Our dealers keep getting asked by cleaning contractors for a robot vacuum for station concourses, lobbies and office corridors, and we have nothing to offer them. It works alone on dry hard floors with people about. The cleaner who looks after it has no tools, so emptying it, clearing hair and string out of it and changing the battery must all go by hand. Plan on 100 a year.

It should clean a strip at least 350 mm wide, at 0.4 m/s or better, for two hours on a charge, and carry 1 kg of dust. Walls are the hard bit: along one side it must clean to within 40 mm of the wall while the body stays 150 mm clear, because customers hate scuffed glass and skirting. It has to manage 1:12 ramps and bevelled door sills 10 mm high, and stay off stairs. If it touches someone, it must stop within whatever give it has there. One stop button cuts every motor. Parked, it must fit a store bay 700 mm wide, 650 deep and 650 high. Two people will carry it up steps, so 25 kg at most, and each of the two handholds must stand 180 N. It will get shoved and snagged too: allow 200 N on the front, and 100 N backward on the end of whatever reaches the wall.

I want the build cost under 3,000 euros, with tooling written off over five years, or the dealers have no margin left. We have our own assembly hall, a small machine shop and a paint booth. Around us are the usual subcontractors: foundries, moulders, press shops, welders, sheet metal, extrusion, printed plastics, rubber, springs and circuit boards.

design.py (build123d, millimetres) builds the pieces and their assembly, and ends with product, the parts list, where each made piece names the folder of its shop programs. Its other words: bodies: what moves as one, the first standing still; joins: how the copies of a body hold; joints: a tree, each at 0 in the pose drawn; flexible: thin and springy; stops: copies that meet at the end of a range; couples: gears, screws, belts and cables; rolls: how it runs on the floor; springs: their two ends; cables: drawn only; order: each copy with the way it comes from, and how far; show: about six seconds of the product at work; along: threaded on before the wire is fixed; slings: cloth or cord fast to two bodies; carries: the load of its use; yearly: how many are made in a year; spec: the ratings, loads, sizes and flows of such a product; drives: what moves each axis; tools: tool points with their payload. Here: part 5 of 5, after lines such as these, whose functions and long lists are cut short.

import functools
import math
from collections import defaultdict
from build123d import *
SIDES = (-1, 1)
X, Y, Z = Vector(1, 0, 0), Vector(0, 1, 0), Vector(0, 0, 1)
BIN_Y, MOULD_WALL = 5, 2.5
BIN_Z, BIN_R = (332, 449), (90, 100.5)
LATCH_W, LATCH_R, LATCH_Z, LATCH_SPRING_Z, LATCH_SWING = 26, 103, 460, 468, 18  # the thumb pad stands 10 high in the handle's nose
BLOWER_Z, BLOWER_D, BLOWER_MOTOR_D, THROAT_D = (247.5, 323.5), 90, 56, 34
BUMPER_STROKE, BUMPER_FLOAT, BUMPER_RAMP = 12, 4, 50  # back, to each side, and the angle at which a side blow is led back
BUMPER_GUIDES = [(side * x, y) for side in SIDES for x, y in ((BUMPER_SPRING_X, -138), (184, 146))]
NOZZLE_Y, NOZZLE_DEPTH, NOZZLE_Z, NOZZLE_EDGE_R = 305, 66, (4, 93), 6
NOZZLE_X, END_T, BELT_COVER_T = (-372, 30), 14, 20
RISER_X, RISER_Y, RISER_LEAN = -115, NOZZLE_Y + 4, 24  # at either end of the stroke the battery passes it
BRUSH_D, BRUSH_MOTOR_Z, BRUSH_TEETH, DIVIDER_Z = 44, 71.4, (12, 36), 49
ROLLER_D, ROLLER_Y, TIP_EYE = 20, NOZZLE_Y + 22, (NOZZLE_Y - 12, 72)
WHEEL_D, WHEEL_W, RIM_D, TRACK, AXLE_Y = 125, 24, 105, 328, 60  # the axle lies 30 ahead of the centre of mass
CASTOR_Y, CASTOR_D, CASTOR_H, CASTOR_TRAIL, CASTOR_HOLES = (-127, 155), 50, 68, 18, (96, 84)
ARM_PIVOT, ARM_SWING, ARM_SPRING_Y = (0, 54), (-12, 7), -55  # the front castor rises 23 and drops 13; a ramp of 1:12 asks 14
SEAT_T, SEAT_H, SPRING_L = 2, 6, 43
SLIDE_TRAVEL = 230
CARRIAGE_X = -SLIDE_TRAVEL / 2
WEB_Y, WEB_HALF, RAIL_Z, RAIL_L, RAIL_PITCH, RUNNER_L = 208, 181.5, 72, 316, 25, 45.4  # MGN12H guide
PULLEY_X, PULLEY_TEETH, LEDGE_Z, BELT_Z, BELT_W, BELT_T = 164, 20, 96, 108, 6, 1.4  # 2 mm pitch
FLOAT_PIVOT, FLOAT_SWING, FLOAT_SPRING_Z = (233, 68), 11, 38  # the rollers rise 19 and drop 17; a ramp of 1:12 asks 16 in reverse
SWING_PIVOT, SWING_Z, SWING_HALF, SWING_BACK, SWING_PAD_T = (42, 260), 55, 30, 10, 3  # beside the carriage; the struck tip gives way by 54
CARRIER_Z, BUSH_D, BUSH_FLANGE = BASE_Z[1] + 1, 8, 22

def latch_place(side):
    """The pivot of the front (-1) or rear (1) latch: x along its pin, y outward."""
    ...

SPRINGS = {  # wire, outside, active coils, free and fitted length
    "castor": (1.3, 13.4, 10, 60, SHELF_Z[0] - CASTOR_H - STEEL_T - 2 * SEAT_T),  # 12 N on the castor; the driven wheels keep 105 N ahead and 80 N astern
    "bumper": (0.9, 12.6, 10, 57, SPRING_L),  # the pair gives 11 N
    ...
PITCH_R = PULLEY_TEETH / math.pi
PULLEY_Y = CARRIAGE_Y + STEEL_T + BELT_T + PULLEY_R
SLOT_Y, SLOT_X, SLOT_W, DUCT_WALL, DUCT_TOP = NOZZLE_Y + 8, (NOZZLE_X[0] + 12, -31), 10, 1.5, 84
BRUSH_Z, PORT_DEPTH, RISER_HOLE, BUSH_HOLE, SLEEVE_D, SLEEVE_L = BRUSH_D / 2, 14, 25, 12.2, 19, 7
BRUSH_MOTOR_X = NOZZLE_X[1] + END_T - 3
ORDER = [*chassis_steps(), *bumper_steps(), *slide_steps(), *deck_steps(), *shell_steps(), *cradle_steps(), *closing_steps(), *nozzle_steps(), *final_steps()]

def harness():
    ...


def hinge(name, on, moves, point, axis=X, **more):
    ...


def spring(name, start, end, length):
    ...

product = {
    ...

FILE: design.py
    "joints": [
        hinge("right wheel", "frame", "right wheel", (-TRACK / 2, AXLE_Y, WHEEL_D / 2)),
        hinge("left wheel", "frame", "left wheel", (TRACK / 2, AXLE_Y, WHEEL_D / 2)),
        {"name": "slide", "type": "slide", "on": "frame", "moves": "carriage", "at": [CARRIAGE_X, WEB_Y + 4, RAIL_Z], "axis": [1, 0, 0], "range": [0, SLIDE_TRAVEL]},
        hinge("float", "carriage", "float link", (CARRIAGE_X, *FLOAT_PIVOT), range=[-FLOAT_SWING, FLOAT_SWING], lifted=True, holds_by="load"),
        hinge("swing", "float link", "nozzle", (CARRIAGE_X + SWING_PIVOT[0], SWING_PIVOT[1], SWING_Z), -Z, range=[0, SWING_BACK]),
        hinge("brush", "nozzle", "brush", (CARRIAGE_X, NOZZLE_Y, BRUSH_Z)),
        hinge("blower", "frame", "impeller", (0, BIN_Y, BLOWER_Z[0] + 40), Z),
        hinge("drive pulley", "frame", "drive pulley", (PULLEY_X, PULLEY_Y, BELT_Z), Z),
        hinge("idler", "frame", "idler", (-PULLEY_X, PULLEY_Y, BELT_Z), Z),
        hinge("brush motor", "nozzle", "brush motor", (BRUSH_MOTOR_X, NOZZLE_Y, BRUSH_MOTOR_Z)),
        hinge("right roller", "nozzle", "right roller", (NOZZLE_X[0] - END_T / 2, ROLLER_Y, ROLLER_D / 2)),
        hinge("left roller", "nozzle", "left roller", (NOZZLE_X[1] + END_T / 2, ROLLER_Y, ROLLER_D / 2)),
        hinge("castor arm", "frame", "castor arm", (0, *ARM_PIVOT), range=list(ARM_SWING), lifted=True),
        hinge("front swivel", "castor arm", "front fork", (0, CASTOR_Y[0], CASTOR_H - 9), Z),
        hinge("front castor", "front fork", "front castor", (0, CASTOR_Y[0] + CASTOR_TRAIL, CASTOR_D / 2)),
        hinge("rear swivel", "frame", "rear fork", (0, CASTOR_Y[1], CASTOR_H - 9), Z),
        hinge("rear castor", "rear fork", "rear castor", (0, CASTOR_Y[1] + CASTOR_TRAIL, CASTOR_D / 2)),
        {"name": "bumper", "type": "slide", "on": "frame", "moves": "bumper", "at": [0, BUMPER_GUIDES[0][1], CARRIER_Z + 1], "axis": [0, 1, 0], "range": [0, BUMPER_STROKE]},
        hinge("front latch", "frame", "front latch", latch_place(-1).position, -X, range=[0, LATCH_SWING]),
        hinge("rear latch", "frame", "rear latch", latch_place(1).position, X, range=[0, LATCH_SWING]),
    ],
    "stops": [
        {"joint": "slide", "at": 0, "between": ["Guide runner-1", "Rail stop-1"]},
        {"joint": "slide", "at": SLIDE_TRAVEL, "between": ["Guide runner-1", "Rail stop-2"]},
        *[{"joint": "float", "at": side * FLOAT_SWING, "between": ["Float link-1", "Pivot pin-4"]} for side in SIDES],
        {"joint": "swing", "at": 0, "between": ["Nozzle housing-1", "Swing pad-1"]},
        {"joint": "swing", "at": SWING_BACK, "between": ["Nozzle housing-1", "Float link-1"]},
        *[{"joint": "castor arm", "at": end, "between": ["Pivot pin-2", "Castor bracket-1"]} for end in ARM_SWING],
        *[{"joint": "bumper", "at": end, "between": ["Bumper carrier-1", "Guide bush-1"]} for end in (0, BUMPER_STROKE)],
        *[{"joint": f"{end} latch", "at": LATCH_SWING, "between": [f"Latch-{k}", "Lid handle-1"]} for k, end in enumerate(("front", "rear"), 1)],
    ],
    "couples": [
        {"follows": "drive pulley", "drive": "slide", "ratio": 180 / math.pi / PITCH_R, "between": ["Drive pulley-1", "Belt clamp-1"], "belt": "Slide belt-1"},
        {"follows": "idler", "drive": "drive pulley", "between": ["Idler pulley-1", "Drive pulley-1"], "belt": "Slide belt-1"},
        {"follows": "brush motor", "drive": "brush", "between": ["Motor pulley-1", "Brush pulley-1"], "belt": "Brush belt-1"},
    ],
    "drives": [
        {"joint": "right wheel", "by": ["Wheel gearmotor-1", "Wheel gearmotor shaft-1"], "rated": 2.2, "peak": 4, "speed": 456},
        {"joint": "left wheel", "by": ["Wheel gearmotor-2", "Wheel gearmotor shaft-2"], "rated": 2.2, "peak": 4, "speed": 456},
        {"joint": "slide", "by": ["Slide gearmotor-1", "Slide gearmotor shaft-1"], "rated": 30, "peak": 45, "speed": 100},
        {"joint": "brush", "by": ["Brush motor-1", "Brush motor shaft-1"], "rated": 0.1, "peak": 0.25, "speed": 9000},
        {"joint": "blower", "by": ["Blower-1", "Impeller-1"], "rated": 0.03, "peak": 0.05, "speed": 150000},
    ],
    "tools": [{"on": "Nozzle housing-1", "at": [NOZZLE_X[0], NOZZLE_Y, NOZZLE_Z[0]], "payload_kg": 0}],
    "rolls": {"along": [0, -1, 0], "wheels": [["right wheel", "Tyre-1"], ["left wheel", "Tyre-2"], ["rear castor", "Castor wheel-1"], ["front castor", "Castor wheel-2"], ["right roller", "Roller-1"], ["left roller", "Roller-2"]]},
    "springs": [
        spring("Castor spring-1", "castor arm", "frame", SPRINGS["castor"][4]),
        *[spring(f"Bumper spring-{k}", "bumper", "frame", SPRING_L) for k in (1, 2)],
        *[spring(f"Float spring-{k}", "carriage", "float link", SPRINGS["float"][4]) for k in (1, 2)],
        spring("Swing spring-1", "float link", "nozzle", SPRINGS["swing"][4]),
        *[spring(f"Latch spring-{k}", "frame", body, SPRINGS["latch"][4]) for k, body in ((1, "front latch"), (2, "rear latch"))],
    ],
    # The hose is fast to the lid's handle and to the riser, and folds as the nozzle slides.
    "slings": [["Hose-1", "frame", "nozzle"]],
    # Rails
    #   pack, 25.6 V, 15 A fuse: battery, its plug, fuse, main switch, power board
    #   charging, 29.2 V, 2 A: charging socket, power board (3 A fuse, diode, and an input that bars driving), the pack's own input
    #   motors, 25.6 V, 7 A running and 15 A peak: relay K1 of the power board, precharged and watched; its coil runs through the stop button and a transistor of the controller
    #   brakes, 25.6 V, 40 mA: the coils of the two drivers' relays, beside K1's: power board, socket brakes
    #   logic, 5 V, 1 A: step-down converter on the power board, then main board (3.3 V regulator), drivers, display board and sensors
    # Loads
    #   wheel motors, 1.4 A and 3 A peak, with encoders: wheel driver, sockets a and b, one 6-core lead each through the shelf
    #   slide motor, 0.4 A, with encoder, its force limited by the controller's pulse width: tool driver, socket a
    #   brush motor, 1.1 A, with its speed sensor, by which a jam is seen: the nozzle's lead (two poles a side), its outlet in the rear wall, tool driver, socket b
    #   wall sensor, two rear drop sensors and swing switch: the nozzle's lead and outlet, main board, socket nozzle
    #   blower, 4.2 A, with its own driver: power board, sockets blower and speed; beacon: power board, through the stalk
    #   scanner, display, remote receiver and three forward rangers: display board, then one lead to the main board; the five rangers are fired in turn
    #   side ranger, three drop sensors, bumper switch and slide switch of each side: main board, a socket each
    #   canister sensor, and the pressure sensor before the exhaust foam, whose reading falls as the filter clogs: one lead to the main board, socket canister
    #   stop button: power board, socket stop. It drops K1 and both brake relays, which short the windings: the robot stops in under 55 mm from 0.4 m/s, and switched off on a ramp of 1:12 creeps at about 15 mm/s
    "cables": harness(),
    "order": ORDER,
    "carries": [{"on": ["Canister-1"], "newtons": 10}],
    "spec": {
        "grams": 20200,
        "volts": 25.6, "watts": 170, "run_hours": 2,
        "work": [{"drive": "slide", "by": "motor", "out": "slide", "travel": SLIDE_TRAVEL, "newtons": 10, "rated": 30}],
        "loads": [{"on": "Nozzle tip-1", "newtons": 100, "way": [0, 1, 0]}, {"on": "Bumper-1", "newtons": 200, "way": [0, 1, 0]},
                  *[{"on": f"{side} handle-1", "newtons": 180, "way": [0, 0, 1]} for side in ("Left", "Right")]],
        "flows": [{"of": "air", "bar": 0.05, "in": [RISER_X, RISER_Y, DIVIDER_Z + 18], "out": [0, BIN_Y - 70, BIN_Z[0] + 40], "bore": 18},
                  {"of": "air", "bar": 0.05, "in": [NOZZLE_X[0] + 25, SLOT_Y, DIVIDER_Z + 1], "out": [RISER_X, RISER_Y, NOZZLE_Z[1]], "bore": 4}],
    },
    "show": [
        {"light": True, "move": {"slide": 161, "blower": 720, "brush": 360}, "seconds": 1.2},
        {"move": {"roll": 300, "blower": 3600, "brush": 1800}, "seconds": 1.6, "steady": True},
        {"move": {"roll": 450, "slide": SLIDE_TRAVEL, "blower": 5400, "brush": 2700}, "seconds": 0.8, "steady": True},
        {"move": {"roll": 750, "slide": 0, "blower": 9000, "brush": 4500}, "seconds": 1.8, "steady": True},
        {"move": {"roll": 850, "float": 4, "blower": 10080, "brush": 5040}, "seconds": 0.6},
    ],
}
